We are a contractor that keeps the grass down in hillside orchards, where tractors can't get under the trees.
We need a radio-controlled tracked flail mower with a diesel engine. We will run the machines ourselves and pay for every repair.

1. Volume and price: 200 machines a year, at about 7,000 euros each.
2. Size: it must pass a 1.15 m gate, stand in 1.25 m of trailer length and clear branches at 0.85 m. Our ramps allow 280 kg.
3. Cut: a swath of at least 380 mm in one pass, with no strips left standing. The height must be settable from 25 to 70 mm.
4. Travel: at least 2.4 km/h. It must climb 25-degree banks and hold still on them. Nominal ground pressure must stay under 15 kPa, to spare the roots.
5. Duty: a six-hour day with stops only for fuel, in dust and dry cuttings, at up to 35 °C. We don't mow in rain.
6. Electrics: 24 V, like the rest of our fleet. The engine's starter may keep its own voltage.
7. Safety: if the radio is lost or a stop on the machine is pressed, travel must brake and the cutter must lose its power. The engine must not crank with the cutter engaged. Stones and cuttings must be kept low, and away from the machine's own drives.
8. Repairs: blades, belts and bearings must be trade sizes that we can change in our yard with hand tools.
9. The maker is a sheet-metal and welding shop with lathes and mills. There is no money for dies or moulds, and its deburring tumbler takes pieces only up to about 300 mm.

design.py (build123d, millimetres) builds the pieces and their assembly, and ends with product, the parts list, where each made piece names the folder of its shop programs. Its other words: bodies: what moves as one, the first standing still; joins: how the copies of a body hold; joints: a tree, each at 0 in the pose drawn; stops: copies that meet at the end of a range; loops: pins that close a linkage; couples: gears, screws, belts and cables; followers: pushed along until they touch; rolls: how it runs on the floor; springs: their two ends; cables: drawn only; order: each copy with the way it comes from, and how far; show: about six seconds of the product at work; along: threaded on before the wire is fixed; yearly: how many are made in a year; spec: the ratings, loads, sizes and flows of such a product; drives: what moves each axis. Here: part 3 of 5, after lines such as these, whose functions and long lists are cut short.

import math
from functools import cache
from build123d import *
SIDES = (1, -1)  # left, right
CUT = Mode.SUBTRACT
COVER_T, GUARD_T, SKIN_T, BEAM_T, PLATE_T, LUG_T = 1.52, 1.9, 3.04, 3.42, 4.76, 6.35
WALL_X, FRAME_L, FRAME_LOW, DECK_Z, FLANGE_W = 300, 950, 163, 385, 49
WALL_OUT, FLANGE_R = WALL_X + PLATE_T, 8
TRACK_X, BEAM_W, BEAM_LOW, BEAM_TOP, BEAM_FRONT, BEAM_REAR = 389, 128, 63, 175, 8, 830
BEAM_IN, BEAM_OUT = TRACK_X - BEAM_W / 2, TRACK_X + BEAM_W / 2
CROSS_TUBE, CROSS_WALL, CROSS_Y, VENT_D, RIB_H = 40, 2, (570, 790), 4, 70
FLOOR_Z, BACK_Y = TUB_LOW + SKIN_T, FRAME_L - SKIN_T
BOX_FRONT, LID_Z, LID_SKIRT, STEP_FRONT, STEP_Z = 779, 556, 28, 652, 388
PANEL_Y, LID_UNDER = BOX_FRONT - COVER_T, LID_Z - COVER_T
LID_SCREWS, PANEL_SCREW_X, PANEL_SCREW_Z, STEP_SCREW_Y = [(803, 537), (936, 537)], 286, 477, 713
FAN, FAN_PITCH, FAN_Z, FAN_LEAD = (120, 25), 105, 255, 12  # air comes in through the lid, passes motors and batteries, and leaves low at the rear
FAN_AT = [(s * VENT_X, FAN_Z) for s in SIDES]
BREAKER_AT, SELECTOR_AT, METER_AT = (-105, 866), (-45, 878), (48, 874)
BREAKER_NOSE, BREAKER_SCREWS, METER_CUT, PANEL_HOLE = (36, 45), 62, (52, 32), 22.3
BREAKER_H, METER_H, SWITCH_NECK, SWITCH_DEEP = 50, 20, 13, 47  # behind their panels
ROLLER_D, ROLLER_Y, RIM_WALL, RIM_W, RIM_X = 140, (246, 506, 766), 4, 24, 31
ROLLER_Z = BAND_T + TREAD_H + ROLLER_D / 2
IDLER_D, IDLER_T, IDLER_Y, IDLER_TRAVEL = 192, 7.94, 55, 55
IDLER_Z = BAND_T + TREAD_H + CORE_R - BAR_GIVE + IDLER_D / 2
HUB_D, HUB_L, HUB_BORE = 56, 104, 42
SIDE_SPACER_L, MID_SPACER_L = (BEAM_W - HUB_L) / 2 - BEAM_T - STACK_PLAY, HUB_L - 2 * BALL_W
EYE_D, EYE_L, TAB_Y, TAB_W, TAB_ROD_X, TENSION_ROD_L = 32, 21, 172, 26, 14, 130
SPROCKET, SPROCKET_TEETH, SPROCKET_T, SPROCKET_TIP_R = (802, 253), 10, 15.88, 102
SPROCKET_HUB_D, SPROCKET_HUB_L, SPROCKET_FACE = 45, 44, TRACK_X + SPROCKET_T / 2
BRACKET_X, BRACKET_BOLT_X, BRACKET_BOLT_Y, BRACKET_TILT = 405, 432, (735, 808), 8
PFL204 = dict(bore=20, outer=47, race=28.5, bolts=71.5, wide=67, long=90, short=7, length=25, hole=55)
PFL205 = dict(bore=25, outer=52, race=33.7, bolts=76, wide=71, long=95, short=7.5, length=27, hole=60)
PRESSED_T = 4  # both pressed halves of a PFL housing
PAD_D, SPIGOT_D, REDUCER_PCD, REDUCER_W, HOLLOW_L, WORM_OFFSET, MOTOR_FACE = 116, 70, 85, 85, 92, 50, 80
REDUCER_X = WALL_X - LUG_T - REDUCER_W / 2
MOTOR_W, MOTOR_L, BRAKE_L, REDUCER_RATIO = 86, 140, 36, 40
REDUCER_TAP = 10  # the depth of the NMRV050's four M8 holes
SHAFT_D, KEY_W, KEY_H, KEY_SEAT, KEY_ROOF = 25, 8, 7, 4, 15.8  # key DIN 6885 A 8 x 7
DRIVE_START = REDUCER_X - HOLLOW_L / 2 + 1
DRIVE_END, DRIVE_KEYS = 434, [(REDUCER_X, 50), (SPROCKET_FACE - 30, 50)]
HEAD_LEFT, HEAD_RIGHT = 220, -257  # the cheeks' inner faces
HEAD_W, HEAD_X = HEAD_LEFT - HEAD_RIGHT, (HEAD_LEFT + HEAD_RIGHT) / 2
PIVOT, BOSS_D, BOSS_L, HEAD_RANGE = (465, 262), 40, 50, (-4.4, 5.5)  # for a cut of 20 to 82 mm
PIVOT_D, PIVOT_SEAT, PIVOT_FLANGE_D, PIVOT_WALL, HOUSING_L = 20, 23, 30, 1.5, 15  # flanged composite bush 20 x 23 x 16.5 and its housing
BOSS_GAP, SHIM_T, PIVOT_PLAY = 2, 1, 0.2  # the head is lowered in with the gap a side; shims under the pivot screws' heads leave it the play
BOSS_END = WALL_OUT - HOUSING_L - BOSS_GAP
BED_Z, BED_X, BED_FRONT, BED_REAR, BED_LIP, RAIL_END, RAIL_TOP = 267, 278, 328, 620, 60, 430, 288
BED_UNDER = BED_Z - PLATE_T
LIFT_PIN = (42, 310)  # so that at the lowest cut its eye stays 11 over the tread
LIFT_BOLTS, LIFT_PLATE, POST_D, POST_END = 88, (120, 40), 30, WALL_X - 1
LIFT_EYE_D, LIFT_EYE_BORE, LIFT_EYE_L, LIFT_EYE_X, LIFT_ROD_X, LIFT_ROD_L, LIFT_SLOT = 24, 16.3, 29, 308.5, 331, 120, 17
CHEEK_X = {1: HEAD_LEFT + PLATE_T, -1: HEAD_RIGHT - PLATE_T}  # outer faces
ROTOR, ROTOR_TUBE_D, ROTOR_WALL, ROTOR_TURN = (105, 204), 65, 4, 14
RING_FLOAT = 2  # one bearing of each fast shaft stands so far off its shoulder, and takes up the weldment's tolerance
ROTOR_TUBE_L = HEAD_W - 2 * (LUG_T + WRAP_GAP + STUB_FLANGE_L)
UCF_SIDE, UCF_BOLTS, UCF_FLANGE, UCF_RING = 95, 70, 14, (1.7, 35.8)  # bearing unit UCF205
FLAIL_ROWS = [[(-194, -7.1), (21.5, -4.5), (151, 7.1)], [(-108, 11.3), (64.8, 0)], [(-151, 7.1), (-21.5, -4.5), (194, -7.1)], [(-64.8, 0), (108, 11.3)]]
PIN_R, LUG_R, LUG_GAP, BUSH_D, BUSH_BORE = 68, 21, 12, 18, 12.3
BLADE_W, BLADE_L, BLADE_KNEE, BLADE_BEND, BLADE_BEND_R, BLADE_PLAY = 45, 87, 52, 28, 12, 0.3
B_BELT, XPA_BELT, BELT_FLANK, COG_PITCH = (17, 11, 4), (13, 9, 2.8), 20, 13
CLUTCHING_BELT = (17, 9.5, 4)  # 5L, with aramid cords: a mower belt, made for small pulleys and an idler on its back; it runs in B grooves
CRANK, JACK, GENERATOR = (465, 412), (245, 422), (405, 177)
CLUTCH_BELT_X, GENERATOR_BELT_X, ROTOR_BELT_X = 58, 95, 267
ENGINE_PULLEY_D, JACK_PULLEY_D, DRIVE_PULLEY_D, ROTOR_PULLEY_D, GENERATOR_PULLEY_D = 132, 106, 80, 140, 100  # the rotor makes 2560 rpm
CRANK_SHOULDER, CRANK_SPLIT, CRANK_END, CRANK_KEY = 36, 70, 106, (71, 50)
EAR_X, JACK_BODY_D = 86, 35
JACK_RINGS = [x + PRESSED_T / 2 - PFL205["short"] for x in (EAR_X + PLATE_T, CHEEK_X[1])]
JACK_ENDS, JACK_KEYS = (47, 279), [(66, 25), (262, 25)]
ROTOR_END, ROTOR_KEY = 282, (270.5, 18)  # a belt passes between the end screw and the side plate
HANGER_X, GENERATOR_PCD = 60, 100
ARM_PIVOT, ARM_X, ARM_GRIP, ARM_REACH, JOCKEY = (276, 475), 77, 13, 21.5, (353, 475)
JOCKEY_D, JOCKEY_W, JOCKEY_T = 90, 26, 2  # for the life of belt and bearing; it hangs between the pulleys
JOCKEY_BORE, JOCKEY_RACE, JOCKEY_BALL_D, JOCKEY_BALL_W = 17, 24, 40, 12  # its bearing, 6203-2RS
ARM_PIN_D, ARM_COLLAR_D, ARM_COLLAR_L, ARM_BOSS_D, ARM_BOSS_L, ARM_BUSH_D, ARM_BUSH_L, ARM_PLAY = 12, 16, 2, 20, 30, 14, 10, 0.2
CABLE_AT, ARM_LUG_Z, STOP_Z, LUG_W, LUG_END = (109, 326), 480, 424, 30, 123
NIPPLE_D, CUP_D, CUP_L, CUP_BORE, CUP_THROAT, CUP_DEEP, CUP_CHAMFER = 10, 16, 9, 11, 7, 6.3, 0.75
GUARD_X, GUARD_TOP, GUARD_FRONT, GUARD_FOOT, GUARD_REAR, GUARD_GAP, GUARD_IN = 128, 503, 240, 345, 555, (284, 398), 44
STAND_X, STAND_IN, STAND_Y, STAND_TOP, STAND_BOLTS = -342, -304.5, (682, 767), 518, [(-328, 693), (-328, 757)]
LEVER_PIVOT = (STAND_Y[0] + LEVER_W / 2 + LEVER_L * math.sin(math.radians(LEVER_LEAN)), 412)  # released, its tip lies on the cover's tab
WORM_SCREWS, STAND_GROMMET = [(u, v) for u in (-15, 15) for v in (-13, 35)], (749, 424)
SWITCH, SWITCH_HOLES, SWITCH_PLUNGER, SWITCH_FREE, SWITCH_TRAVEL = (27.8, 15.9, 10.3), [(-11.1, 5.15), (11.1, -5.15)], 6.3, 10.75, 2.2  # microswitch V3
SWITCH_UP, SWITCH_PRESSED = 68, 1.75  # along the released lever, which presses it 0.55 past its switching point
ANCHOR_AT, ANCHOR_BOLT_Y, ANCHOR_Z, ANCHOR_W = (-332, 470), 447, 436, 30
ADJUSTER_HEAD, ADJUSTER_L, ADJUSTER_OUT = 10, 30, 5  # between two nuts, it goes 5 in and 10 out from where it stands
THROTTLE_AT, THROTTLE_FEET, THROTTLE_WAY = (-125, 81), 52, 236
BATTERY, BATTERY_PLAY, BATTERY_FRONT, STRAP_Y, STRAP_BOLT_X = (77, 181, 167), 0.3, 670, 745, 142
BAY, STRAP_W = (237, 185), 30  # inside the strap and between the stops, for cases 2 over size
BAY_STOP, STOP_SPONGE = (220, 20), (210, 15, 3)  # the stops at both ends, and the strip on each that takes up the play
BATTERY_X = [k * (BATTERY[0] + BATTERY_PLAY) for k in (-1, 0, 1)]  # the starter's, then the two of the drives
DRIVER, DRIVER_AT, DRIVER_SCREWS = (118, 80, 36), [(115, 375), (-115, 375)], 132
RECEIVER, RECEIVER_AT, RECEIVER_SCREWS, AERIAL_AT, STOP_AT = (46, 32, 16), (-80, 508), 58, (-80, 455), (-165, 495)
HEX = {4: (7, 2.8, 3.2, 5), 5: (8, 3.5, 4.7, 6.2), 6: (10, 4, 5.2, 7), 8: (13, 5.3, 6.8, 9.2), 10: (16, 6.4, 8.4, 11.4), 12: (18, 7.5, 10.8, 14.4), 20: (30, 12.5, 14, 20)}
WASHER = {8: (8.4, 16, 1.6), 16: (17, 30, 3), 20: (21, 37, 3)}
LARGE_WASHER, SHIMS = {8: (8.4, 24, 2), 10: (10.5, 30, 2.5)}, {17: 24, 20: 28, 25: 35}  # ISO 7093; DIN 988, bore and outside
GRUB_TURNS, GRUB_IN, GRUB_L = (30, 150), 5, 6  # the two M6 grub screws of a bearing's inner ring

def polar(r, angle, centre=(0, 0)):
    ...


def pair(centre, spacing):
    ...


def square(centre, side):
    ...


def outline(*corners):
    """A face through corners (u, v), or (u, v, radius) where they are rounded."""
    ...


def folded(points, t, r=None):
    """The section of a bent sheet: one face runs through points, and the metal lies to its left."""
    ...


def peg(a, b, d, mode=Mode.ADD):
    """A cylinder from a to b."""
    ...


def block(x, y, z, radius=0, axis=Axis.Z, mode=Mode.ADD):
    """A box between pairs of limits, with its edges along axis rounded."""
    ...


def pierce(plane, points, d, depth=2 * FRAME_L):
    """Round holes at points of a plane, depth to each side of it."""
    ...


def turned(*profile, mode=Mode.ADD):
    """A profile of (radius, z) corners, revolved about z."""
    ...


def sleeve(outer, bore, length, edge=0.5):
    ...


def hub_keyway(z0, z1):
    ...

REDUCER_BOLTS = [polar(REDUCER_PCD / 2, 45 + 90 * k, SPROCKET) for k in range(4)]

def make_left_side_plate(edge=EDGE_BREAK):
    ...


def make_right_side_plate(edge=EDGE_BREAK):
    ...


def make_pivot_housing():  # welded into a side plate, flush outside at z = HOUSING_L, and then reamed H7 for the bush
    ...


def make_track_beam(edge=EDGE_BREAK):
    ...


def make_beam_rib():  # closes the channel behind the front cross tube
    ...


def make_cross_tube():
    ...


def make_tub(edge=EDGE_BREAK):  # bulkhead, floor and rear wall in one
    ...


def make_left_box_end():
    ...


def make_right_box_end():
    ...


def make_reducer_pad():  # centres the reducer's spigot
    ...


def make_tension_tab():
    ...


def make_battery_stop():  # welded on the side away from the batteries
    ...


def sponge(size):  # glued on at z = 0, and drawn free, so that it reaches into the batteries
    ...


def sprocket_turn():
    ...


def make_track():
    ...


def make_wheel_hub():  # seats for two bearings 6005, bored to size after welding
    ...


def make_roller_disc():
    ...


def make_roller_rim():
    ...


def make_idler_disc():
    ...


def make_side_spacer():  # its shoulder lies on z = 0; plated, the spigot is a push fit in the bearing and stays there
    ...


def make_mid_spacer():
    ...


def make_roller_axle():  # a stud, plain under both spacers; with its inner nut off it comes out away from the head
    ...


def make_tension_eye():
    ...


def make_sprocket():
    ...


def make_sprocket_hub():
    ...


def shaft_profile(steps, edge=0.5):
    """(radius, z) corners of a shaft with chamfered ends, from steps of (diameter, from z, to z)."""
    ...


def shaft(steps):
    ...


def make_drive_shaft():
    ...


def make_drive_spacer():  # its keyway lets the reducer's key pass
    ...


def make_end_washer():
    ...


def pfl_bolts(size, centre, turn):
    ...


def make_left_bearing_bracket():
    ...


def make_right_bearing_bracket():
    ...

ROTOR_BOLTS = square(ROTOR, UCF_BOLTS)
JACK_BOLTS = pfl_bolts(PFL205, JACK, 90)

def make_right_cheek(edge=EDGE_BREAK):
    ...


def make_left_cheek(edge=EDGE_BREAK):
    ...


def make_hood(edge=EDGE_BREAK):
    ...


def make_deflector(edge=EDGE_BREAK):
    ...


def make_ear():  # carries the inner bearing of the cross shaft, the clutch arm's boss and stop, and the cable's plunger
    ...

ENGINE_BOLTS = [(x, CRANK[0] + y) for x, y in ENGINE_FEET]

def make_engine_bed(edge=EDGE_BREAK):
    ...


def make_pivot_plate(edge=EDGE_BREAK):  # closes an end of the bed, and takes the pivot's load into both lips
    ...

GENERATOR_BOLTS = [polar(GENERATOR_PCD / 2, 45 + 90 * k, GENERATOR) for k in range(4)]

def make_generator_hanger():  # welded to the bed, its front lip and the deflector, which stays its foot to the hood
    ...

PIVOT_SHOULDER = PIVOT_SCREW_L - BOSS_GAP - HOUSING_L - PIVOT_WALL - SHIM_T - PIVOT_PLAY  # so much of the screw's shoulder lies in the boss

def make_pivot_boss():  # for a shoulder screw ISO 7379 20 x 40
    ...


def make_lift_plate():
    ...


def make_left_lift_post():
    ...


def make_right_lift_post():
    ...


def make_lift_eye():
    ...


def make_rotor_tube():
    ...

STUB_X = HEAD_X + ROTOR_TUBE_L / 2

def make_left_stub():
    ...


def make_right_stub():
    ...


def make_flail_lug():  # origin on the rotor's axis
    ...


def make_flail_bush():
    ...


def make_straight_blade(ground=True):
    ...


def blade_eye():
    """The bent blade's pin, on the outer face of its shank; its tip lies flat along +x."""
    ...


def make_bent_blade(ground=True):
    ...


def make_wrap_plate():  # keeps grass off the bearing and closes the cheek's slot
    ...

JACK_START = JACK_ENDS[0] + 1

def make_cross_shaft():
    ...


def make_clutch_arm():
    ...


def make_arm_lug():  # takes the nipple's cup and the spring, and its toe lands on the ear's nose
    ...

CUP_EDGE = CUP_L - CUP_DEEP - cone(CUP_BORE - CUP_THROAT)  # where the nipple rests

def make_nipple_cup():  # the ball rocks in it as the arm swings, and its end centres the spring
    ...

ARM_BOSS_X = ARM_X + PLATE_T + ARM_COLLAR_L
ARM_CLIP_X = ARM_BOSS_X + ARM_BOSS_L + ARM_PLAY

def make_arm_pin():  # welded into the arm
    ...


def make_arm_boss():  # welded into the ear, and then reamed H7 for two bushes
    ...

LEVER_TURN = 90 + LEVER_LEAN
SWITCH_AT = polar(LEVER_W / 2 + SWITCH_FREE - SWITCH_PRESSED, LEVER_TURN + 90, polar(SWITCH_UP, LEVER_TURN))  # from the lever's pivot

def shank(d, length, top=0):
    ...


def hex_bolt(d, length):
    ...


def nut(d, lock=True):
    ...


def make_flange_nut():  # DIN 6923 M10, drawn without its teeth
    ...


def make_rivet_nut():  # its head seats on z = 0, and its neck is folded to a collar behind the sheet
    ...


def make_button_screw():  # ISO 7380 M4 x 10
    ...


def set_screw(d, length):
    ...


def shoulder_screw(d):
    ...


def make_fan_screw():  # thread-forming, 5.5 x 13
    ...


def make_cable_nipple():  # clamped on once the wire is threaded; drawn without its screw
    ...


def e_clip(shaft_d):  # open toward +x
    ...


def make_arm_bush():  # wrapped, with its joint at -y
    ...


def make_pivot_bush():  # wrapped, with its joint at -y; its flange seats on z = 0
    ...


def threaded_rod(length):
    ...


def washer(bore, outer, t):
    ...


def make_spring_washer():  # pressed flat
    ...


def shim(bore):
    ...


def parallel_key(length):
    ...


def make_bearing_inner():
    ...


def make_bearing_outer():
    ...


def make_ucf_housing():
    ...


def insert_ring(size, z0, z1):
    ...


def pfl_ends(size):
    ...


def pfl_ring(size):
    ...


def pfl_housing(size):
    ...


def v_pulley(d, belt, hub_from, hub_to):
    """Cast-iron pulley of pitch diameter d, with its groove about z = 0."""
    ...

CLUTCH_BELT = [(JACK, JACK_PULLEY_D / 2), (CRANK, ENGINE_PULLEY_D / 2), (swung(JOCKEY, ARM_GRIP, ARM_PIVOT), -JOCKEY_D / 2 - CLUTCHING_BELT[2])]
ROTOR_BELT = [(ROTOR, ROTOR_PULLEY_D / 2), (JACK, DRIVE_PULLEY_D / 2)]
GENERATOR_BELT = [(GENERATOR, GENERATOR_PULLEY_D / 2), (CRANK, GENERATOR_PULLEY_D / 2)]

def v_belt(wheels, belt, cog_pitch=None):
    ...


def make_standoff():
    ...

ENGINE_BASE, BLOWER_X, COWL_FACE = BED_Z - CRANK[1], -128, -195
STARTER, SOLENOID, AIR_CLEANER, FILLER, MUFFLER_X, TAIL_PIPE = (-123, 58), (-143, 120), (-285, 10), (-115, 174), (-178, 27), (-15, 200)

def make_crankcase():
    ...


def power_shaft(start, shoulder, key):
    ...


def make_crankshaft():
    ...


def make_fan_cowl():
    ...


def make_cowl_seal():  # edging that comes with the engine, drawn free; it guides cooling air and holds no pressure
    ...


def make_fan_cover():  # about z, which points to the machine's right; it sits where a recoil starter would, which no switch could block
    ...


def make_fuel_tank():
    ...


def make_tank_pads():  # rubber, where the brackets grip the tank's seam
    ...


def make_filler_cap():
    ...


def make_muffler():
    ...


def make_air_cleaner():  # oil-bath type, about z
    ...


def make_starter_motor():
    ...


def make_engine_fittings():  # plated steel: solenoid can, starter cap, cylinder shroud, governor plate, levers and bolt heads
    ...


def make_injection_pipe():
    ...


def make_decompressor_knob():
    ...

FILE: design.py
# ---- Other bought units

def make_reducer_case():  # z is the output axis, y the motor's
    with BuildPart() as case:
        block((-60, 60), (-60, 60), (-34, 34), 22)
        block((WORM_OFFSET - 30, WORM_OFFSET + 34), (-55, MOTOR_FACE - 9), (-30, 30), 14, Axis.Y)
        block((WORM_OFFSET - MOTOR_W / 2, WORM_OFFSET + MOTOR_W / 2), (MOTOR_FACE - 10, MOTOR_FACE), (-MOTOR_W / 2, MOTOR_W / 2), 6, Axis.Y)
        peg((0, 0, -REDUCER_W / 2), (0, 0, REDUCER_W / 2), 102)
        peg((0, 0, -REDUCER_W / 2 - 2.5), (0, 0, REDUCER_W / 2 + 2.5), SPIGOT_D)
        pierce(Plane.XY, [(0, 0)], 40.1)
        peg((0, 0, -11), (0, 0, 11), 80, CUT)
        peg((WORM_OFFSET, -42, 0), (WORM_OFFSET, MOTOR_FACE, 0), 20.1, CUT)
        for s in SIDES:
            pierce(Plane.XY.offset(s * REDUCER_W / 2), [polar(REDUCER_PCD / 2, 45 + 90 * k) for k in range(4)], 8, REDUCER_TAP)
    return case.part


def make_worm_wheel():  # with the hollow output shaft
    with BuildPart() as wheel:
        turned((SHAFT_D / 2, -HOLLOW_L / 2), (20, -HOLLOW_L / 2), (20, -10.9), (39, -10.9), (39, 10.9), (20, 10.9), (20, HOLLOW_L / 2), (SHAFT_D / 2, HOLLOW_L / 2))
        hub_keyway(-HOLLOW_L, HOLLOW_L)
    return wheel.part


def make_motor_stator():
    with BuildPart() as stator:
        block((-MOTOR_W / 2, MOTOR_W / 2), (-MOTOR_W / 2, MOTOR_W / 2), (0, MOTOR_L), 14)
        block((-18, 18), (MOTOR_W / 2 - 1, MOTOR_W / 2 + 22), (67, 107), 4)  # socket box
        peg((0, 0, 0), (0, 0, MOTOR_L), 14.1, CUT)
        peg((0, 0, 19.9), (0, 0, MOTOR_L - 19.9), 49, CUT)
    return stator.part


def make_motor_brake():
    with BuildPart() as brake:
        turned((34, 0), (42, 0), (42, BRAKE_L, 3), (0, BRAKE_L), (0, 21), (7.1, 21), (7.1, 7.2), (34, 7.2))
    return brake.part


def make_motor_rotor():  # worm, magnets and brake disc on one shaft
    with BuildPart() as rotor:
        shaft([(20, -MOTOR_FACE - 41, -1), (14, -1, 20), (48, 20, MOTOR_L - 20), (14, MOTOR_L - 20, MOTOR_L + 1), (66, MOTOR_L + 1, MOTOR_L + 7), (14, MOTOR_L + 7, MOTOR_L + 20)])
    return rotor.part


GENERATOR_L, GENERATOR_KEY, GENERATOR_DRUM = 105, (88, 25), (60, -70, -30)


def make_generator_case():
    with BuildPart() as case:
        turned((0, -GENERATOR_L), (65, -GENERATOR_L, 10), (65, 0, 3), (0, 0))
        with PolarLocations(65, 24, 7.5):
            with Locations((0, 0, -GENERATOR_L / 2)):
                Box(12, 7, 60, mode=CUT)
        peg((0, 0, 0), (0, 0, -90), 30.1, CUT)
        peg((0, 0, GENERATOR_DRUM[1] - 0.1), (0, 0, GENERATOR_DRUM[2] + 0.1), GENERATOR_DRUM[0] + 1, CUT)
        pierce(Plane.XY, [polar(GENERATOR_PCD / 2, 45 + 90 * k) for k in range(4)], 8, 16)
    return case.part


def make_generator_rotor():
    with BuildPart() as rotor:
        add(power_shaft(HANGER_X - 89.9, CRANK_SPLIT, GENERATOR_KEY))
        peg(*[(0, 0, HANGER_X + z) for z in GENERATOR_DRUM[1:]], GENERATOR_DRUM[0])  # magnets
    return rotor.part


JOCKEY_MID = CLUTCH_BELT_X - GUARD_IN


def make_jockey_sleeve():  # the bearing's inner ring, on a bush that takes the bolt
    with BuildPart() as part:
        add(sleeve(JOCKEY_BORE, 10.1, ARM_X - GUARD_IN, 0))
        with Locations((0, 0, JOCKEY_MID - JOCKEY_BALL_W / 2)):
            add(sleeve(JOCKEY_RACE, JOCKEY_BORE, JOCKEY_BALL_W, 0))
    return part.part


def make_jockey_drum():  # two steel pressings, back to back round the bearing's outer ring
    rim, hub, bore = JOCKEY_D / 2, JOCKEY_BALL_D / 2 + JOCKEY_T, JOCKEY_RACE / 2 + 0.05
    half = [(bore, JOCKEY_BALL_W / 2), (hub - 4, JOCKEY_BALL_W / 2), (hub - 4, JOCKEY_BALL_W / 2 + JOCKEY_T), (hub, JOCKEY_BALL_W / 2 + JOCKEY_T, 2), (hub, JOCKEY_T, 2),
            (rim - JOCKEY_T, JOCKEY_T, 2), (rim - JOCKEY_T, JOCKEY_W / 2), (rim, JOCKEY_W / 2, 1)]
    with BuildPart() as part:
        turned(*[(r, JOCKEY_MID + s * z, *radius) for s in SIDES for r, z, *radius in half[::s]])
    return part.part


WORM_BOX, WORM_END, WORM_CAN = (58, 40, 33), 18, (31.5, 52)  # the clutch's gear motor; its shaft points to +z, its motor to -x
WORM_BACK = WORM_END - WORM_BOX[0] - WORM_CAN[1]


def make_clutch_gearbox():
    long, wide, high = WORM_BOX
    with BuildPart() as box:
        block((WORM_END - long, WORM_END), (-wide / 2, wide / 2), (-high, 0), 3)
        with BuildSketch(Plane.XY.offset(-2)):
            with Locations((WORM_END - long / 2, 0)):
                RectangleRounded(long, wide, 3)
                RectangleRounded(long - 0.8, wide - 0.8, 2.6, mode=CUT)
        extrude(amount=-0.4, mode=CUT)
        peg((0, 0, 0), (0, 0, 1), 13)
        pierce(Plane.XY, [(0, 0)], 8.1)
        pierce(Plane.XY, [(-v, u) for u, v in WORM_SCREWS], 4, 6)
    return box.part


def make_clutch_motor():
    z = -WORM_BOX[2] / 2
    with BuildPart() as motor:
        peg((WORM_BACK, 0, z), (WORM_BACK + WORM_CAN[1], 0, z), WORM_CAN[0])
        fillet(motor.faces().sort_by(Axis.X)[0].edges(), 1.5)
        peg((WORM_BACK - 2.4, 0, z), (WORM_BACK, 0, z), 0.4 * WORM_CAN[0])
    return motor.part


def make_clutch_motor_tags():
    with BuildPart() as tags:
        with Locations(*[(WORM_BACK - 4, s * 0.33 * WORM_CAN[0], -WORM_BOX[2] / 2) for s in SIDES]):
            Box(8, 0.5, 2.8)
            Cylinder(0.6, 3, rotation=(90, 0, 0), mode=CUT)
    return tags.part


def make_clutch_motor_shaft():
    with BuildPart() as part:
        turned((0, -WORM_BOX[2]), *shaft_profile([(8, -WORM_BOX[2], 15)], 0.4), (0, 15))
        block((3, 11), (-4, 4), (3, 15), mode=CUT)
    return part.part


SWITCH_TAB_X, SWITCH_TAB_Y = SWITCH[0] / 2 + 8, (4.5, -1.5)  # the ends of its two contacts' tabs


def make_clutch_switch():  # one side lies on z = 0, and the plunger points to +y
    x, y, mid = SWITCH[0] / 2, SWITCH[1] / 2, SWITCH[2] / 2
    with BuildPart() as body:
        block((-x, x), (-y, y), (0, SWITCH[2]), 1)
        pierce(Plane.XY, SWITCH_HOLES, 3.1)
        peg((SWITCH_PLUNGER, y, mid), (SWITCH_PLUNGER, 2, mid), 3.4, CUT)
        block((-9.25, -8.75), (-y - 8, -y), (mid - 2.4, mid + 2.4))
        for v in SWITCH_TAB_Y:
            block((x, SWITCH_TAB_X), (v - 0.25, v + 0.25), (mid - 2.4, mid + 2.4))
    return body.part


def make_clutch_switch_plunger():  # as the released lever holds it
    top = SWITCH_FREE - SWITCH_PRESSED
    with BuildPart() as plunger:
        peg((SWITCH_PLUNGER, top, SWITCH[2] / 2), (SWITCH_PLUNGER, top - 6, SWITCH[2] / 2), 3.2)
        fillet(plunger.edges().group_by(Axis.Y)[-1], 1)
    return plunger.part


FAN_FLANGE, FAN_BORE, FAN_HUB, FAN_STRUT, FAN_WIRE = 4, 115.6, 42, 3.4, 1.5


def make_fan_frame():  # it blows out through z = 0; the leads leave at -y
    side, deep = FAN
    with BuildPart() as frame:
        with BuildSketch(Plane.XY, Plane.XY.offset(deep - FAN_FLANGE)):
            RectangleRounded(side, side, 6)
        extrude(amount=FAN_FLANGE)
        peg((0, 0, 0), (0, 0, deep), side - 0.4)
        pierce(Plane.XY, [(0, 0)], FAN_BORE)
        with BuildSketch():
            Circle(FAN_HUB / 2)
            with PolarLocations(0, 2, angular_range=180):
                Rectangle(FAN_BORE + 1, 4.4)
        extrude(amount=FAN_STRUT)
        pierce(Plane.XY, square((0, 0), FAN_PITCH), 4.3)
        block((-FAN_WIRE, FAN_WIRE), (-side, -FAN_HUB / 2), (0, FAN_WIRE), mode=CUT)
    return frame.part


def make_fan_rotor():  # its seven blades are drawn flat
    low, high = FAN_STRUT + 0.4, FAN[1] - 0.5
    blade = Pos(0, 0, (low + high) / 2) * Rot(42, 0, 0) * Pos(FAN_HUB / 2 - 5, -13, -0.7) * Solid.make_box(38, 26, 1.4)
    with BuildPart() as rotor:
        peg((0, 0, low), (0, 0, high), FAN_HUB)
        add([Rot(0, 0, 360 / 7 * k) * blade for k in range(7)])
    return rotor.part


def make_fan_leads():
    with BuildPart() as leads:
        for s in SIDES:
            peg(*[(s * FAN_WIRE / 2, y, FAN_WIRE / 2) for y in (-FAN_HUB / 2, -FAN[0] / 2 - FAN_LEAD)], FAN_WIRE - 0.04)
    return leads.part


def make_throttle_base():
    half = THROTTLE_FEET / 2
    with BuildPart() as base:
        with BuildSketch(Plane.YZ):
            add(folded([(-half - 7, 0), (-half + 8, 0), (-9, 11), (9, 11), (half - 8, 0), (half + 7, 0)], 2.5, 1.5))
        extrude(amount=8, both=True)
        turned((0, 12), (11, 12), (11, 23), (4, 23), (4, 27), (7, 27), (7, 36, 1), (0, 36))
        peg((0, 0, 18), (*polar(30, THROTTLE_WAY), 18), 9)
        peg((*polar(20, THROTTLE_WAY), 25), (*polar(62, THROTTLE_WAY), 25), 13)
        pierce(Plane.XY, [(0, s * half) for s in SIDES], 5.5)
    return base.part


def make_throttle_lever():
    with BuildPart() as lever:
        with BuildSketch(Plane.XY.offset(23)):
            Circle(16)
            with Locations(polar(18, 110)):
                SlotOverall(44, 12, rotation=110)
            Circle(4.05, mode=CUT)
        extrude(amount=4)
    return lever.part


POST_AT, POST_H, POST_HOLE, FUSE_OFF, FUSE_H, FUSE_BAR = (24, 75), 6, 9, 26, 18, 2


def make_battery():
    with BuildPart() as battery:
        block((-BATTERY[0] / 2, BATTERY[0] / 2), (-BATTERY[1] / 2, BATTERY[1] / 2), (0, BATTERY[2]), 4, Axis.Y)
        for s in SIDES:
            peg((s * POST_AT[0], POST_AT[1], BATTERY[2]), (s * POST_AT[0], POST_AT[1], BATTERY[2] + POST_H), 12)
        pierce(Plane.XY.offset(BATTERY[2] + POST_H), pair((0, POST_AT[1]), 2 * POST_AT[0]), 5, POST_HOLE)
    return battery.part


def make_terminal_fuse():  # its bar lies on the battery's post, its holder on the case
    with BuildPart() as fuse:
        block((-7, 7), (-FUSE_OFF, 7), (0, FUSE_BAR), 3)
        block((-11, 11), (-FUSE_OFF - 11, 11 - FUSE_OFF), (-POST_H, FUSE_H), 2)
        pierce(Plane.XY, [(0, 0)], 5.5)
    return fuse.part


def wall_unit(size, screws, fins=0, strip=0):
    """A cased unit on a base with two ears; strip is the width of its terminal strips."""
    x, y, z = size[0] / 2, size[1] / 2, size[2]
    with BuildPart() as unit:
        block((-screws / 2 - 6, screws / 2 + 6), (-y, y), (0, 3), 3)
        block((-x, x), (-y, y), (2, z), 3)
        for k in range(fins):
            with Locations(((k - (fins - 1) / 2) * 10, 0, z)):
                Box(6, 2 * y, 12, mode=CUT)
        if strip:
            block((-strip / 2, strip / 2), (-y - 8, y + 8), (z / 2 - 6, z / 2 + 6))
        pierce(Plane.XY, pair((0, 0), screws), 4.5)
    return unit.part


def make_breaker():  # its shoulders lie on z = 0, under the lid
    x, y = BREAKER_NOSE[0] / 2, BREAKER_NOSE[1] / 2
    with BuildPart() as breaker:
        block((-x, x), (-40, 40), (-BREAKER_H, 0), 1)
        block((-x, x), (-y, y), (-1, 19), 1)
        add(make_breaker_toggle(), mode=CUT)
        pierce(Plane.XY, [(0, s * BREAKER_SCREWS / 2) for s in SIDES], 4, 9)
    return breaker.part


def make_breaker_toggle():
    with BuildPart() as toggle:
        block((-16, 16), (-3, 9), (19, 28), 3, Axis.X)
        block((-14, 14), (0, 6), (12, 20))
        peg((-14, 3, 11), (14, 3, 11), 12)
    return toggle.part


def make_selector_body():  # for a 22.3 hole; the collar seats on z = 0
    with BuildPart() as body:
        turned((0, -SWITCH_NECK), (11, -SWITCH_NECK), (11, 0), (18, 0), (18, 5), (14, 6), (14, 12, 2), (0, 12))
    return body.part


def make_selector_knob():
    with BuildPart() as knob:
        peg((0, 0, 12), (0, 0, 15), 22)
        block((-10, 10), (-3, 3), (14, 28), 2)
    return knob.part


def make_switch_contacts():  # two blocks with screw terminals, on a coupling
    with BuildPart() as contacts:
        block((-14.75, 14.75), (-14.75, 14.75), (-SWITCH_NECK - 6, -SWITCH_NECK), 2)
        for s in SIDES:
            block((5 * s - 4.85, 5 * s + 4.85), (-19, 19), (-SWITCH_DEEP, -SWITCH_NECK - 6))
        with Locations((0, 0, 8 - SWITCH_DEEP)):
            with GridLocations(10, 38, 2, 2):
                Box(4.5, 12, 4.5, mode=CUT)
        for x, y in ((5 * u, 14 * v) for u in SIDES for v in SIDES):
            peg((x, y, -SWITCH_DEEP), (x, y, 3 - SWITCH_DEEP), 6.5, CUT)
            peg((x, y, 1 - SWITCH_DEEP), (x, y, 3.4 - SWITCH_DEEP), 5.5)
            block((x - 2.75, x + 2.75), (y - 0.5, y + 0.5), (-SWITCH_DEEP, 1.8 - SWITCH_DEEP), mode=CUT)
    return contacts.part


def make_switch_nut():  # drawn behind a 2 mm panel
    with BuildPart() as part:
        with BuildSketch(Plane.XY.offset(-2)):
            Circle(14.5)
            with PolarLocations(14.5, 12):
                Circle(1.45, mode=CUT)
            Circle(11, mode=CUT)
        extrude(amount=-6)
    return part.part


def make_stop_body():
    with BuildPart() as body:
        turned((0, -SWITCH_NECK), (11, -SWITCH_NECK), (11, 0), (14.75, 0), (14.75, 11, 1.2), (9.17, 11), (9.17, 5), (0, 5))
    return body.part


def make_stop_head():
    with BuildPart() as head:
        turned((0, 10.2), (9.02, 10.2), (9.02, 20), (20, 20, 1.5), (20, 39, 9.5), (0, 39))
        with BuildSketch(Plane.XY.offset(39)):  # arrows that show the way to release it
            for angle in (0, 120, 240):
                SlotArc(CenterArc((0, 0), 7.6, angle, 60), 1.4)
                with Locations(Location(polar(7.6, angle), angle + 30)):
                    RegularPolygon(2.8, 3)
        extrude(amount=-0.7, mode=CUT)
    return head.part


def make_voltmeter():
    x, y = METER_CUT[0] / 2, METER_CUT[1] / 2
    with BuildPart() as meter:
        block((-x - 3, x + 3), (-y - 3, y + 3), (0, 3), 2)
        block((-x + 4, x - 4), (-y + 4, y - 4), (2.4, 3), mode=CUT)
        block((-x, x), (-y, y), (-METER_H, 0))
        with BuildSketch(Plane.XZ):  # snap catches
            for s in SIDES:
                add(outline((s * (x - 1), -COVER_T), (s * (x + 0.7), -COVER_T), (s * (x - 1), -10)))
        extrude(amount=5, both=True)
        for s in SIDES:
            block(sorted((s * (x - 2.5), s * (x - 1.2))), (-6, 6), (-16, -1), mode=CUT)
    return meter.part


def make_aerial():
    with BuildPart() as aerial:
        peg((0, 0, 0), (0, 0, 20), 11)
        peg((0, -4, 15), (0, 80, 15), 8)
        shank(6, 12)
    return aerial.part


# ---- Places

def across(x, at, way=1, turn=0):
    """z along the machine's x (way = 1 or -1) at (y, z); x turned from the machine's y toward its z."""
    return Location(Plane(origin=(x, *at), x_dir=(0, *polar(1, turn)), z_dir=(way, 0, 0)))


def upright(x, y, z, way=1, turn=0):
    return Location(Plane(origin=(x, y, z), x_dir=(*polar(1, turn), 0), z_dir=(0, 0, way)))


def lengthwise(x, y, z, way=1):
    return Location(Plane(origin=(x, y, z), x_dir=(-way, 0, 0), z_dir=(0, way, 0)))


def on_wall(at, off=0):
    return lengthwise(at[0], BACK_Y - off, at[1], -1)


WHEELS = [(s, at) for s in SIDES for at in [(IDLER_Y, IDLER_Z), *[(y, ROLLER_Z) for y in ROLLER_Y]]]  # on each side the idler, then its rollers
ROLLERS = [(s, at) for s, at in WHEELS if at[1] == ROLLER_Z]
IDLER = (IDLER_Y, IDLER_Z)
TENSIONERS = [(s * TRACK_X + w * BEAM_W / 2, w) for s in SIDES for w in SIDES]  # beam face, and the way it looks
FLAILS = [(HEAD_X + x, 90 * (row + 1) + ROTOR_TURN + out) for row, places in enumerate(FLAIL_ROWS) for x, out in places]
BLADE_STEP = BEAM_T + (LUG_GAP - 3 * BEAM_T) / 4
ENGINE = Pos(0, *CRANK)
KEYWAY = Location(Plane(origin=(SHAFT_D / 2 - KEY_SEAT, 0, 0), x_dir=(0, 0, 1), z_dir=(1, 0, 0)))
LOCKED_RINGS = [*[(s * (BRACKET_X + PLATE_T + pfl_ends(PFL204)[1]), SPROCKET, s, PFL204) for s in SIDES], *[(CHEEK_X[s] + s * UCF_RING[1], ROTOR, s, PFL205) for s in SIDES],
                *[(x + PFL205["length"], JACK, 1, PFL205) for x in JACK_RINGS]]  # outer end, axis, way, size
GRUBS = [across(x, at, way) * Rot(0, 0, turn) * Pos(size["bore"] / 2 + GRUB_L, 0, -GRUB_IN) * Rot(0, 90, 0) for x, at, way, size in LOCKED_RINGS for turn in GRUB_TURNS]
ADJUSTER = lengthwise(ANCHOR_AT[0], ANCHOR_AT[1] - HEX[6][2] - ADJUSTER_OUT, ANCHOR_Z, -1)
CUP_Z = ARM_LUG_Z + PLATE_T - CUP_L
NIPPLE_Z = CUP_Z + CUP_EDGE + math.sqrt(NIPPLE_D ** 2 - CUP_THROAT ** 2) / 2
CLUTCH_SWITCH = across(STAND_X - BEAM_T - SWITCH[2], LEVER_PIVOT) * Pos(*SWITCH_AT) * Rot(0, 0, LEVER_TURN + 180)
LIFT_BOLT_X = {1: HEAD_LEFT, -1: CHEEK_X[-1] - LUG_T}  # under the heads; all four point to the left
CLUTCH_MOTOR = across(STAND_X + GUARD_T, LEVER_PIVOT, -1, 270)
STOP_BUTTON, SELECTOR = lengthwise(STOP_AT[0], FRAME_L, STOP_AT[1]), Pos(*SELECTOR_AT, LID_Z)
SHAFT_ENDS = [*[(s * (DRIVE_START - 1), SPROCKET, -s) for s in SIDES], (JACK_ENDS[0], JACK, -1), (JACK_ENDS[1], JACK, 1), (ROTOR_END, ROTOR, 1), (CRANK_END, CRANK, 1), (CRANK_END, GENERATOR, 1)]
BATTERY_Y = BATTERY_FRONT + BATTERY[1] / 2
BAY_STOPS = [upright(0, BATTERY_Y + s * BAY[1] / 2, FLOOR_Z, 1, 90 + 90 * s) * Rot(90, 0, 0) for s in SIDES]
LID_NUTS = [across(s * WALL_X, at, s) for s in SIDES for at in LID_SCREWS]
PANEL_SCREWS = [place for s in SIDES for place in (lengthwise(s * PANEL_SCREW_X, PANEL_Y, PANEL_SCREW_Z, -1), upright(s * PANEL_SCREW_X, STEP_SCREW_Y, STEP_Z))]
FANS = [on_wall(at) * Rot(0, 0, 180) for at in FAN_AT]  # leads up


def post(battery, pole, dx=0, dy=0, dz=0):
    return BATTERY_X[battery] + pole * POST_AT[0] + dx, BATTERY_Y + POST_AT[1] + dy, FLOOR_Z + BATTERY[2] + POST_H + dz


def flail_pin(row_angle):
    return polar(PIN_R, row_angle, ROTOR)


def hang(row_angle):
    """The way a blade points at rest: plumb, or leaning on the tube in the top row."""
    lean = math.degrees(math.asin((ROTOR_TUBE_D + BLADE_W) / 2 / PIN_R))
    return row_angle + 180 - lean if abs(row_angle - 90) < lean else 270


def nut_side(x):
    """The outermost flail bolts have their heads toward the cheek."""
    return -1 if x - HEAD_X > 150 else 1


if __name__ == "__main__":
    turn = sprocket_turn()
    beam, cross_tube, pad, tab, track = make_track_beam(), make_cross_tube(), make_reducer_pad(), make_tension_tab(), make_track()
    hub, disc, rim, idler, side_spacer, mid_spacer = make_wheel_hub(), make_roller_disc(), make_roller_rim(), make_idler_disc(), make_side_spacer(), make_mid_spacer()
    inner, outer, eye, tension_rod = make_bearing_inner(), make_bearing_outer(), make_tension_eye(), threaded_rod(TENSION_ROD_L)
    sprocket, sprocket_hub, drive_shaft, drive_spacer, end_washer = make_sprocket(), make_sprocket_hub(), make_drive_shaft(), make_drive_spacer(), make_end_washer()
    reducer, worm_wheel, stator, brake, motor_rotor = make_reducer_case(), make_worm_wheel(), make_motor_stator(), make_motor_brake(), make_motor_rotor()
    small_housing, small_ring, jack_housing, jack_ring = pfl_housing(PFL204), pfl_ring(PFL204), pfl_housing(PFL205), pfl_ring(PFL205)
    ucf, ucf_ring, wrap_plate = make_ucf_housing(), insert_ring(PFL205, *UCF_RING), make_wrap_plate()
    boss, lift_plate, lift_eye, lift_rod, flange_nut = make_pivot_boss(), make_lift_plate(), make_lift_eye(), threaded_rod(LIFT_ROD_L), make_flange_nut()
    pivot_screw, lift_screw, lift_washer, rod_washer, m8_washer = shoulder_screw(20), shoulder_screw(16), washer(*WASHER[16]), washer(12, 30, 2.5), washer(*WASHER[8])
    lug, bush, straight, bent = make_flail_lug(), make_flail_bush(), make_straight_blade(), make_bent_blade()
    key = {length: parallel_key(length) for length in (18, 25, 50)}
    generator_pulley = v_pulley(GENERATOR_PULLEY_D, XPA_BELT, CRANK_SPLIT - GENERATOR_BELT_X, CRANK_END - GENERATOR_BELT_X)
    battery, battery_stop, driver, standoff = make_battery(), make_battery_stop(), wall_unit(DRIVER, DRIVER_SCREWS, 11, 100), make_standoff()
    grub, rib, pivot_plate, fuse = set_screw(6, GRUB_L), make_beam_rib(), make_pivot_plate(), make_terminal_fuse()
    motors = [upright(s * REDUCER_X, SPROCKET[0] + WORM_OFFSET, SPROCKET[1] + MOTOR_FACE) for s in SIDES]
    lug_face, button_screw = LUG_GAP / 2 + LUG_T, make_button_screw()
    pivot_housing, pivot_bush, arm_bush, roller_axle = make_pivot_housing(), make_pivot_bush(), make_arm_bush(), make_roller_axle()
    fan_frame, fan_rotor, fan_leads, fan_screw = make_fan_frame(), make_fan_rotor(), make_fan_leads(), make_fan_screw()
    rivet_nut, spring_washer, eye_end = make_rivet_nut(), make_spring_washer(), WASHER[20][2] + EYE_L

    assembly = Compound(children=[
        Pos(0, 0, 0) * make_tub(),  # Tub-1
        Pos(WALL_X, 0, 0) * make_left_side_plate(),  # Left side plate-1
        Pos(-WALL_X, 0, 0) * make_right_side_plate(),  # Right side plate-1
        Pos(WALL_X, 0, 0) * make_left_box_end(),  # Left box end-1
        Pos(-WALL_X, 0, 0) * make_right_box_end(),  # Right box end-1
        *[Pos(s * TRACK_X, 0, 0) * beam for s in SIDES],  # Track beam
        *[lengthwise(s * TRACK_X, CROSS_Y[0] + CROSS_TUBE / 2, BEAM_TOP - BEAM_T, -1) * rib for s in SIDES],  # Beam rib
        *[place * upright(0, 0, -COVER_T - SKIN_T, -1) * nut(5, False) for place in PANEL_SCREWS],  # Weld nut
        *[place * rivet_nut for place in LID_NUTS],  # Rivet nut

        *[across(s * (WALL_OUT - HOUSING_L), PIVOT, s) * pivot_housing for s in SIDES],  # Pivot housing
        *[across(s * WALL_OUT, PIVOT, s, 90 + 90 * s) * pivot_bush for s in SIDES],  # Pivot bush
        *[Pos(0, y, FRAME_LOW - CROSS_TUBE / 2) * cross_tube for y in CROSS_Y],  # Cross tube
        *[across(s * WALL_X, SPROCKET, -s) * pad for s in SIDES],  # Reducer pad
        *[lengthwise(x, TAB_Y + LUG_T / 2, IDLER_Z, -w) * tab for x, w in TENSIONERS],  # Tension tab
        *[place * battery_stop for place in BAY_STOPS],  # Battery stop
        *[place * Pos(0, BAY_STOP[1] / 2, 0) * sponge(STOP_SPONGE) for place in BAY_STOPS],  # Stop sponge

        *[across(s * REDUCER_X, SPROCKET) * reducer for s in SIDES],  # Reducer case
        *[across(s * REDUCER_X, SPROCKET, s, turn) * worm_wheel for s in SIDES],  # Worm wheel
        *[place * stator for place in motors],  # Motor stator
        *[place * Pos(0, 0, MOTOR_L) * brake for place in motors],  # Motor brake
        *[place * motor_rotor for place in motors],  # Motor rotor
        *[across(s * WALL_OUT, at, s) * hex_bolt(8, 20) for s in SIDES for at in REDUCER_BOLTS],  # Reducer bolt
        *[across(s * TRACK_X, SPROCKET, s, turn) * sprocket for s in SIDES],  # Sprocket
        *[across(s * SPROCKET_FACE, SPROCKET, -s, turn) * sprocket_hub for s in SIDES],  # Sprocket hub
        *[across(s * (SPROCKET_FACE - SPROCKET_HUB_L), SPROCKET, -s, turn) * drive_spacer for s in SIDES],  # Drive spacer
        *[across(s * DRIVE_START, SPROCKET, s, turn) * drive_shaft for s in SIDES],  # Drive shaft
        *[across(s * x, SPROCKET, s, turn) * KEYWAY * key[length] for s in SIDES for x, length in DRIVE_KEYS],  # Long key
        *[across(x, at, way) * end_washer for x, at, way in SHAFT_ENDS],  # End washer
        *[across(x + way * SKIN_T, at, way) * hex_bolt(8, 20) for x, at, way in SHAFT_ENDS],  # End screw
        Pos(BRACKET_X, 0, 0) * make_left_bearing_bracket(),  # Left bearing bracket-1
        Pos(-BRACKET_X, 0, 0) * make_right_bearing_bracket(),  # Right bearing bracket-1
        *[across(s * (BRACKET_X + PLATE_T), SPROCKET, s, BRACKET_TILT) * small_housing for s in SIDES],  # Sprocket bearing housing
        *[across(s * (BRACKET_X + PLATE_T), SPROCKET, s) * small_ring for s in SIDES],  # Sprocket bearing ring
        *[across(s * BRACKET_X, at, -s) * hex_bolt(8, 20) for s in SIDES for at in pfl_bolts(PFL204, SPROCKET, BRACKET_TILT)],  # Sprocket bearing bolt
        *[across(s * (BRACKET_X + PLATE_T + PRESSED_T), at, s, 30) * nut(8) for s in SIDES for at in pfl_bolts(PFL204, SPROCKET, BRACKET_TILT)],  # Sprocket bearing nut
        *[upright(s * BRACKET_BOLT_X, y, BEAM_TOP - BEAM_T, -1) * hex_bolt(8, 20) for s in SIDES for y in BRACKET_BOLT_Y],  # Bracket bolt
        *[upright(s * BRACKET_BOLT_X, y, BEAM_TOP + PLATE_T) * nut(8) for s in SIDES for y in BRACKET_BOLT_Y],  # Bracket nut

        *[across(s * TRACK_X, at) * hub for s, at in WHEELS],  # Wheel hub
        *[across(s * TRACK_X + w * RIM_X, at, w) * disc for s, at in ROLLERS for w in SIDES],  # Roller disc
        *[across(s * TRACK_X + w * RIM_X, at, w) * rim for s, at in ROLLERS for w in SIDES],  # Roller rim
        *[across(s * TRACK_X, IDLER) * idler for s in SIDES],  # Idler disc
        *[across(s * TRACK_X + w * MID_SPACER_L / 2, at, w) * outer for s, at in WHEELS for w in SIDES],  # Wheel bearing outer
        *[across(s * TRACK_X + w * MID_SPACER_L / 2, at, w) * inner for s, at in WHEELS for w in SIDES],  # Wheel bearing inner
        *[across(s * TRACK_X - MID_SPACER_L / 2, at) * mid_spacer for s, at in WHEELS],  # Mid spacer
        *[across(s * TRACK_X + w * HUB_L / 2, at, w) * side_spacer for s, at in WHEELS for w in SIDES],  # Side spacer
        *[across(s * TRACK_X, at) * roller_axle for s, at in ROLLERS],  # Roller axle
        *[across(s * (BEAM_IN - eye_end), IDLER, -s) * hex_bolt(20, 200) for s in SIDES],  # Idler axle
        *[across(s * (BEAM_OUT + eye_end * (at == IDLER)), at, s) * nut(20) for s, at in WHEELS],  # Axle nut
        *[across(s * BEAM_IN, at, -s) * nut(20) for s, at in ROLLERS],  # Inner axle nut
        *[across(x, IDLER, w) * washer(*WASHER[20]) for x, w in TENSIONERS],  # Idler washer
        *[across(x + w * WASHER[20][2], IDLER, w) * eye for x, w in TENSIONERS],  # Tension eye
        *[lengthwise(x + w * TAB_ROD_X, IDLER_Y + EYE_D / 2, IDLER_Z, -1) * tension_rod for x, w in TENSIONERS],  # Tension rod
        *[lengthwise(x + w * TAB_ROD_X, TAB_Y, IDLER_Z, -1) * nut(10, False) for x, w in TENSIONERS],  # Tension nut
        *[lengthwise(x + w * TAB_ROD_X, TAB_Y + LUG_T, IDLER_Z) * nut(10, False) for x, w in TENSIONERS],  # Tension lock nut
        *[Pos(s * TRACK_X, 0, 0) * track for s in SIDES],  # Track

        Pos(0, 0, 0) * make_hood(),  # Hood-1
        Pos(HEAD_LEFT, 0, 0) * make_left_cheek(),  # Left cheek-1
        Pos(CHEEK_X[-1], 0, 0) * make_right_cheek(),  # Right cheek-1
        Pos(0, 0, 0) * make_engine_bed(),  # Engine bed-1
        Pos(0, 0, 0) * make_deflector(),  # Deflector-1
        Pos(EAR_X, 0, 0) * make_ear(),  # Ear-1
        across(ARM_BOSS_X, ARM_PIVOT) * make_arm_boss(),  # Arm boss-1
        *[across(ARM_BOSS_X + x, ARM_PIVOT, 1, 90) * arm_bush for x in (0, ARM_BOSS_L - ARM_BUSH_L)],  # Arm bush
        Pos(HANGER_X, 0, 0) * make_generator_hanger(),  # Generator hanger-1
        *[Pos(s * (BED_X + LUG_T / 2), 0, 0) * pivot_plate for s in SIDES],  # Pivot plate
        *[across(s * (BOSS_END - BOSS_L), PIVOT, s) * boss for s in SIDES],  # Pivot boss
        *[across(s * (BOSS_END - PIVOT_SHOULDER), PIVOT, s) * pivot_screw for s in SIDES],  # Pivot screw
        *[across(s * (WALL_OUT + PIVOT_WALL + PIVOT_PLAY), PIVOT, s) * shim(PIVOT_D) for s in SIDES],  # Pivot shim
        *[across(CHEEK_X[s], LIFT_PIN, s) * lift_plate for s in SIDES],  # Lift plate
        across(CHEEK_X[1] + LUG_T, LIFT_PIN) * make_left_lift_post(),  # Left lift post-1
        across(CHEEK_X[-1] - LUG_T, LIFT_PIN, -1) * make_right_lift_post(),  # Right lift post-1
        *[across(LIFT_BOLT_X[s], at, -1) * hex_bolt(10, 25) for s in SIDES for at in pair(LIFT_PIN, LIFT_BOLTS)],  # Lift plate bolt
        *[across(LIFT_BOLT_X[s] + PLATE_T + LUG_T, at) * nut(10) for s in SIDES for at in pair(LIFT_PIN, LIFT_BOLTS)],  # Lift plate nut
        *[across(s * POST_END, LIFT_PIN, s) * lift_screw for s in SIDES],  # Lift pin
        *[across(s * (LIFT_EYE_X - 0.2), LIFT_PIN, -s) * lift_washer for s in SIDES],  # Lift washer
        *[across(s * LIFT_EYE_X, LIFT_PIN, s) * lift_eye for s in SIDES],  # Lift eye
        *[across(s * (LIFT_EYE_X + LIFT_EYE_L + 0.3), LIFT_PIN, s) * shim(17) for s in SIDES],  # Lift shim
        *[upright(s * LIFT_ROD_X, LIFT_PIN[0], LIFT_PIN[1] + LIFT_EYE_D / 2, -1) * lift_rod for s in SIDES],  # Height rod
        *[upright(s * LIFT_ROD_X, LIFT_PIN[0], DECK_Z) * rod_washer for s in SIDES],  # Height washer
        *[upright(s * LIFT_ROD_X, LIFT_PIN[0], DECK_Z + 2.5) * nut(10, False) for s in SIDES],  # Height nut
        *[upright(s * LIFT_ROD_X, LIFT_PIN[0], DECK_Z - PLATE_T, -1) * flange_nut for s in SIDES],  # Height lock nut

        across(HEAD_X - ROTOR_TUBE_L / 2, ROTOR, 1, ROTOR_TURN + 45) * make_rotor_tube(),  # Rotor tube-1
        across(STUB_X, ROTOR) * make_left_stub(),  # Left stub-1
        across(STUB_X - ROTOR_TUBE_L, ROTOR, -1) * make_right_stub(),  # Right stub-1
        *[across(x + s * (LUG_GAP + LUG_T) / 2, ROTOR, 1, row) * lug for x, row in FLAILS for s in SIDES],  # Flail lug
        *[across(x - LUG_GAP / 2, flail_pin(row)) * bush for x, row in FLAILS],  # Flail bush
        *[across(x - BEAM_T / 2, flail_pin(row), 1, hang(row)) * straight for x, row in FLAILS],  # Straight blade
        *[across(x + s * (BLADE_STEP - BEAM_T / 2), flail_pin(row), s, hang(row)) * blade_eye().location.inverse() * bent for x, row in FLAILS for s in SIDES],  # Bent blade
        *[across(x - nut_side(x) * lug_face, flail_pin(row), -nut_side(x)) * hex_bolt(12, 40) for x, row in FLAILS],  # Flail bolt
        *[across(x + nut_side(x) * lug_face, flail_pin(row), nut_side(x)) * nut(12) for x, row in FLAILS],  # Flail nut
        *[across(CHEEK_X[s] - s * (PLATE_T + LUG_T / 2), ROTOR) * wrap_plate for s in SIDES],  # Wrap plate
        *[across(CHEEK_X[s], ROTOR, s, 90 - 90 * s) * ucf for s in SIDES],  # Rotor bearing housing
        *[across(CHEEK_X[s], ROTOR, s) * ucf_ring for s in SIDES],  # Rotor bearing ring
        *[across(CHEEK_X[s] + s * UCF_FLANGE, at, s) * hex_bolt(10, 35) for s in SIDES for at in ROTOR_BOLTS],  # Rotor bearing bolt
        *[across(CHEEK_X[s] - s * (PLATE_T + LUG_T), at, -s) * flange_nut for s in SIDES for at in ROTOR_BOLTS],  # Rotor bearing nut
        across(ROTOR_KEY[0], ROTOR) * KEYWAY * key[ROTOR_KEY[1]],  # Rotor key-1
        across(ROTOR_BELT_X, ROTOR) * v_pulley(ROTOR_PULLEY_D, XPA_BELT, CHEEK_X[1] + UCF_RING[1] - ROTOR_BELT_X, ROTOR_END - ROTOR_BELT_X),  # Rotor pulley-1

        across(JACK_START, JACK) * make_cross_shaft(),  # Cross shaft-1
        *[across(x, JACK, 1, 90) * jack_housing for x in (EAR_X + PLATE_T, CHEEK_X[1])],  # Cross bearing housing
        *[across(x, JACK) * jack_ring for x in (EAR_X + PLATE_T, CHEEK_X[1])],  # Cross bearing ring
        *[across(JACK_RINGS[1] - RING_FLOAT + k * SHIM_T, JACK) * shim(SHAFT_D) for k in range(RING_FLOAT // SHIM_T)],  # Cross shim
        *[across(x, at, -1) * hex_bolt(8, 20) for x in (EAR_X, HEAD_LEFT) for at in JACK_BOLTS],  # Cross bearing bolt
        *[across(x + PLATE_T + PRESSED_T, at) * nut(8) for x in (EAR_X, HEAD_LEFT) for at in JACK_BOLTS],  # Cross bearing nut
        *[across(x, at) * KEYWAY * key[25] for x, at in ((JACK_KEYS[0][0], JACK), (JACK_KEYS[1][0], JACK), (GENERATOR_KEY[0], GENERATOR))],  # Pulley key
        across(CLUTCH_BELT_X, JACK) * v_pulley(JACK_PULLEY_D, B_BELT, JACK_ENDS[0] - CLUTCH_BELT_X, JACK_RINGS[0] - CLUTCH_BELT_X),  # Clutch pulley-1
        across(ROTOR_BELT_X, JACK) * v_pulley(DRIVE_PULLEY_D, XPA_BELT, JACK_RINGS[1] + PFL205["length"] - ROTOR_BELT_X, JACK_ENDS[1] - ROTOR_BELT_X),  # Drive pulley-1
        across(ROTOR_BELT_X, (0, 0)) * v_belt(ROTOR_BELT, XPA_BELT, COG_PITCH),  # Rotor belt-1
        across(CLUTCH_BELT_X, (0, 0)) * v_belt(CLUTCH_BELT, CLUTCHING_BELT),  # Clutch belt-1
        across(GENERATOR_BELT_X, (0, 0)) * v_belt(GENERATOR_BELT, XPA_BELT),  # Generator belt-1

        ENGINE * make_crankcase(),  # Crankcase-1
        across(0, CRANK) * make_crankshaft(),  # Crankshaft-1
        ENGINE * make_fan_cowl(),  # Fan cowl-1
        ENGINE * make_cowl_seal(),  # Cowl seal-1
        across(COWL_FACE, CRANK, -1, 180) * make_fan_cover(),  # Fan cover-1
        ENGINE * make_fuel_tank(),  # Fuel tank-1
        ENGINE * make_tank_pads(),  # Tank pads-1
        ENGINE * Pos(*FILLER, 287) * make_filler_cap(),  # Filler cap-1
        ENGINE * make_muffler(),  # Muffler-1
        ENGINE * Pos(*AIR_CLEANER) * make_air_cleaner(),  # Air cleaner-1
        ENGINE * make_starter_motor(),  # Starter motor-1
        ENGINE * make_engine_fittings(),  # Engine fittings-1
        ENGINE * make_injection_pipe(),  # Injection pipe-1
        ENGINE * Pos(-20, 44, 284) * Rot(-math.degrees(math.atan2(13, 22)), 0, 0) * make_decompressor_knob(),  # Decompressor knob-1
        *[upright(x, y, BED_UNDER, -1) * washer(*LARGE_WASHER[10]) for x, y in ENGINE_BOLTS],  # Engine washer
        *[upright(x, y, BED_UNDER - LARGE_WASHER[10][2], -1) * hex_bolt(10, 40) for x, y in ENGINE_BOLTS],  # Engine bolt
        *[upright(x, y, BED_Z + 16) * nut(10) for x, y in ENGINE_BOLTS],  # Engine nut
        across(CRANK_KEY[0], CRANK) * KEYWAY * key[50],  # Long key-5
        across(CLUTCH_BELT_X, CRANK) * v_pulley(ENGINE_PULLEY_D, B_BELT, CRANK_SHOULDER - CLUTCH_BELT_X, CRANK_SPLIT - CLUTCH_BELT_X),  # Engine pulley-1
        *[across(GENERATOR_BELT_X, at) * generator_pulley for at in (CRANK, GENERATOR)],  # Generator pulley
        across(HANGER_X, GENERATOR) * make_generator_case(),  # Generator case-1
        across(0, GENERATOR) * make_generator_rotor(),  # Generator rotor-1
        *[across(HANGER_X + PLATE_T, at) * washer(*LARGE_WASHER[8]) for at in GENERATOR_BOLTS],  # Generator washer
        *[across(HANGER_X + PLATE_T + LARGE_WASHER[8][2], at) * hex_bolt(8, 20) for at in GENERATOR_BOLTS],  # Generator bolt

        Pos(ARM_X, 0, 0) * make_clutch_arm(),  # Clutch arm-1
        Pos(*CABLE_AT, ARM_LUG_Z) * make_arm_lug(),  # Arm lug-1
        Pos(*CABLE_AT, CUP_Z) * make_nipple_cup(),  # Nipple cup-1
        Pos(*CABLE_AT, NIPPLE_Z) * make_cable_nipple(),  # Cable nipple-1
        across(ARM_X, ARM_PIVOT) * make_arm_pin(),  # Arm pin-1
        across(ARM_CLIP_X, ARM_PIVOT, 1, 270) * e_clip(ARM_PIN_D),  # Arm clip-1
        across(GUARD_IN, JOCKEY) * make_jockey_sleeve(),  # Jockey sleeve-1
        across(GUARD_IN, JOCKEY) * make_jockey_drum(),  # Jockey drum-1
        across(GUARD_IN, JOCKEY, -1) * hex_bolt(10, 50),  # Jockey bolt-1
        across(ARM_X + PLATE_T, JOCKEY) * nut(10),  # Jockey nut-1
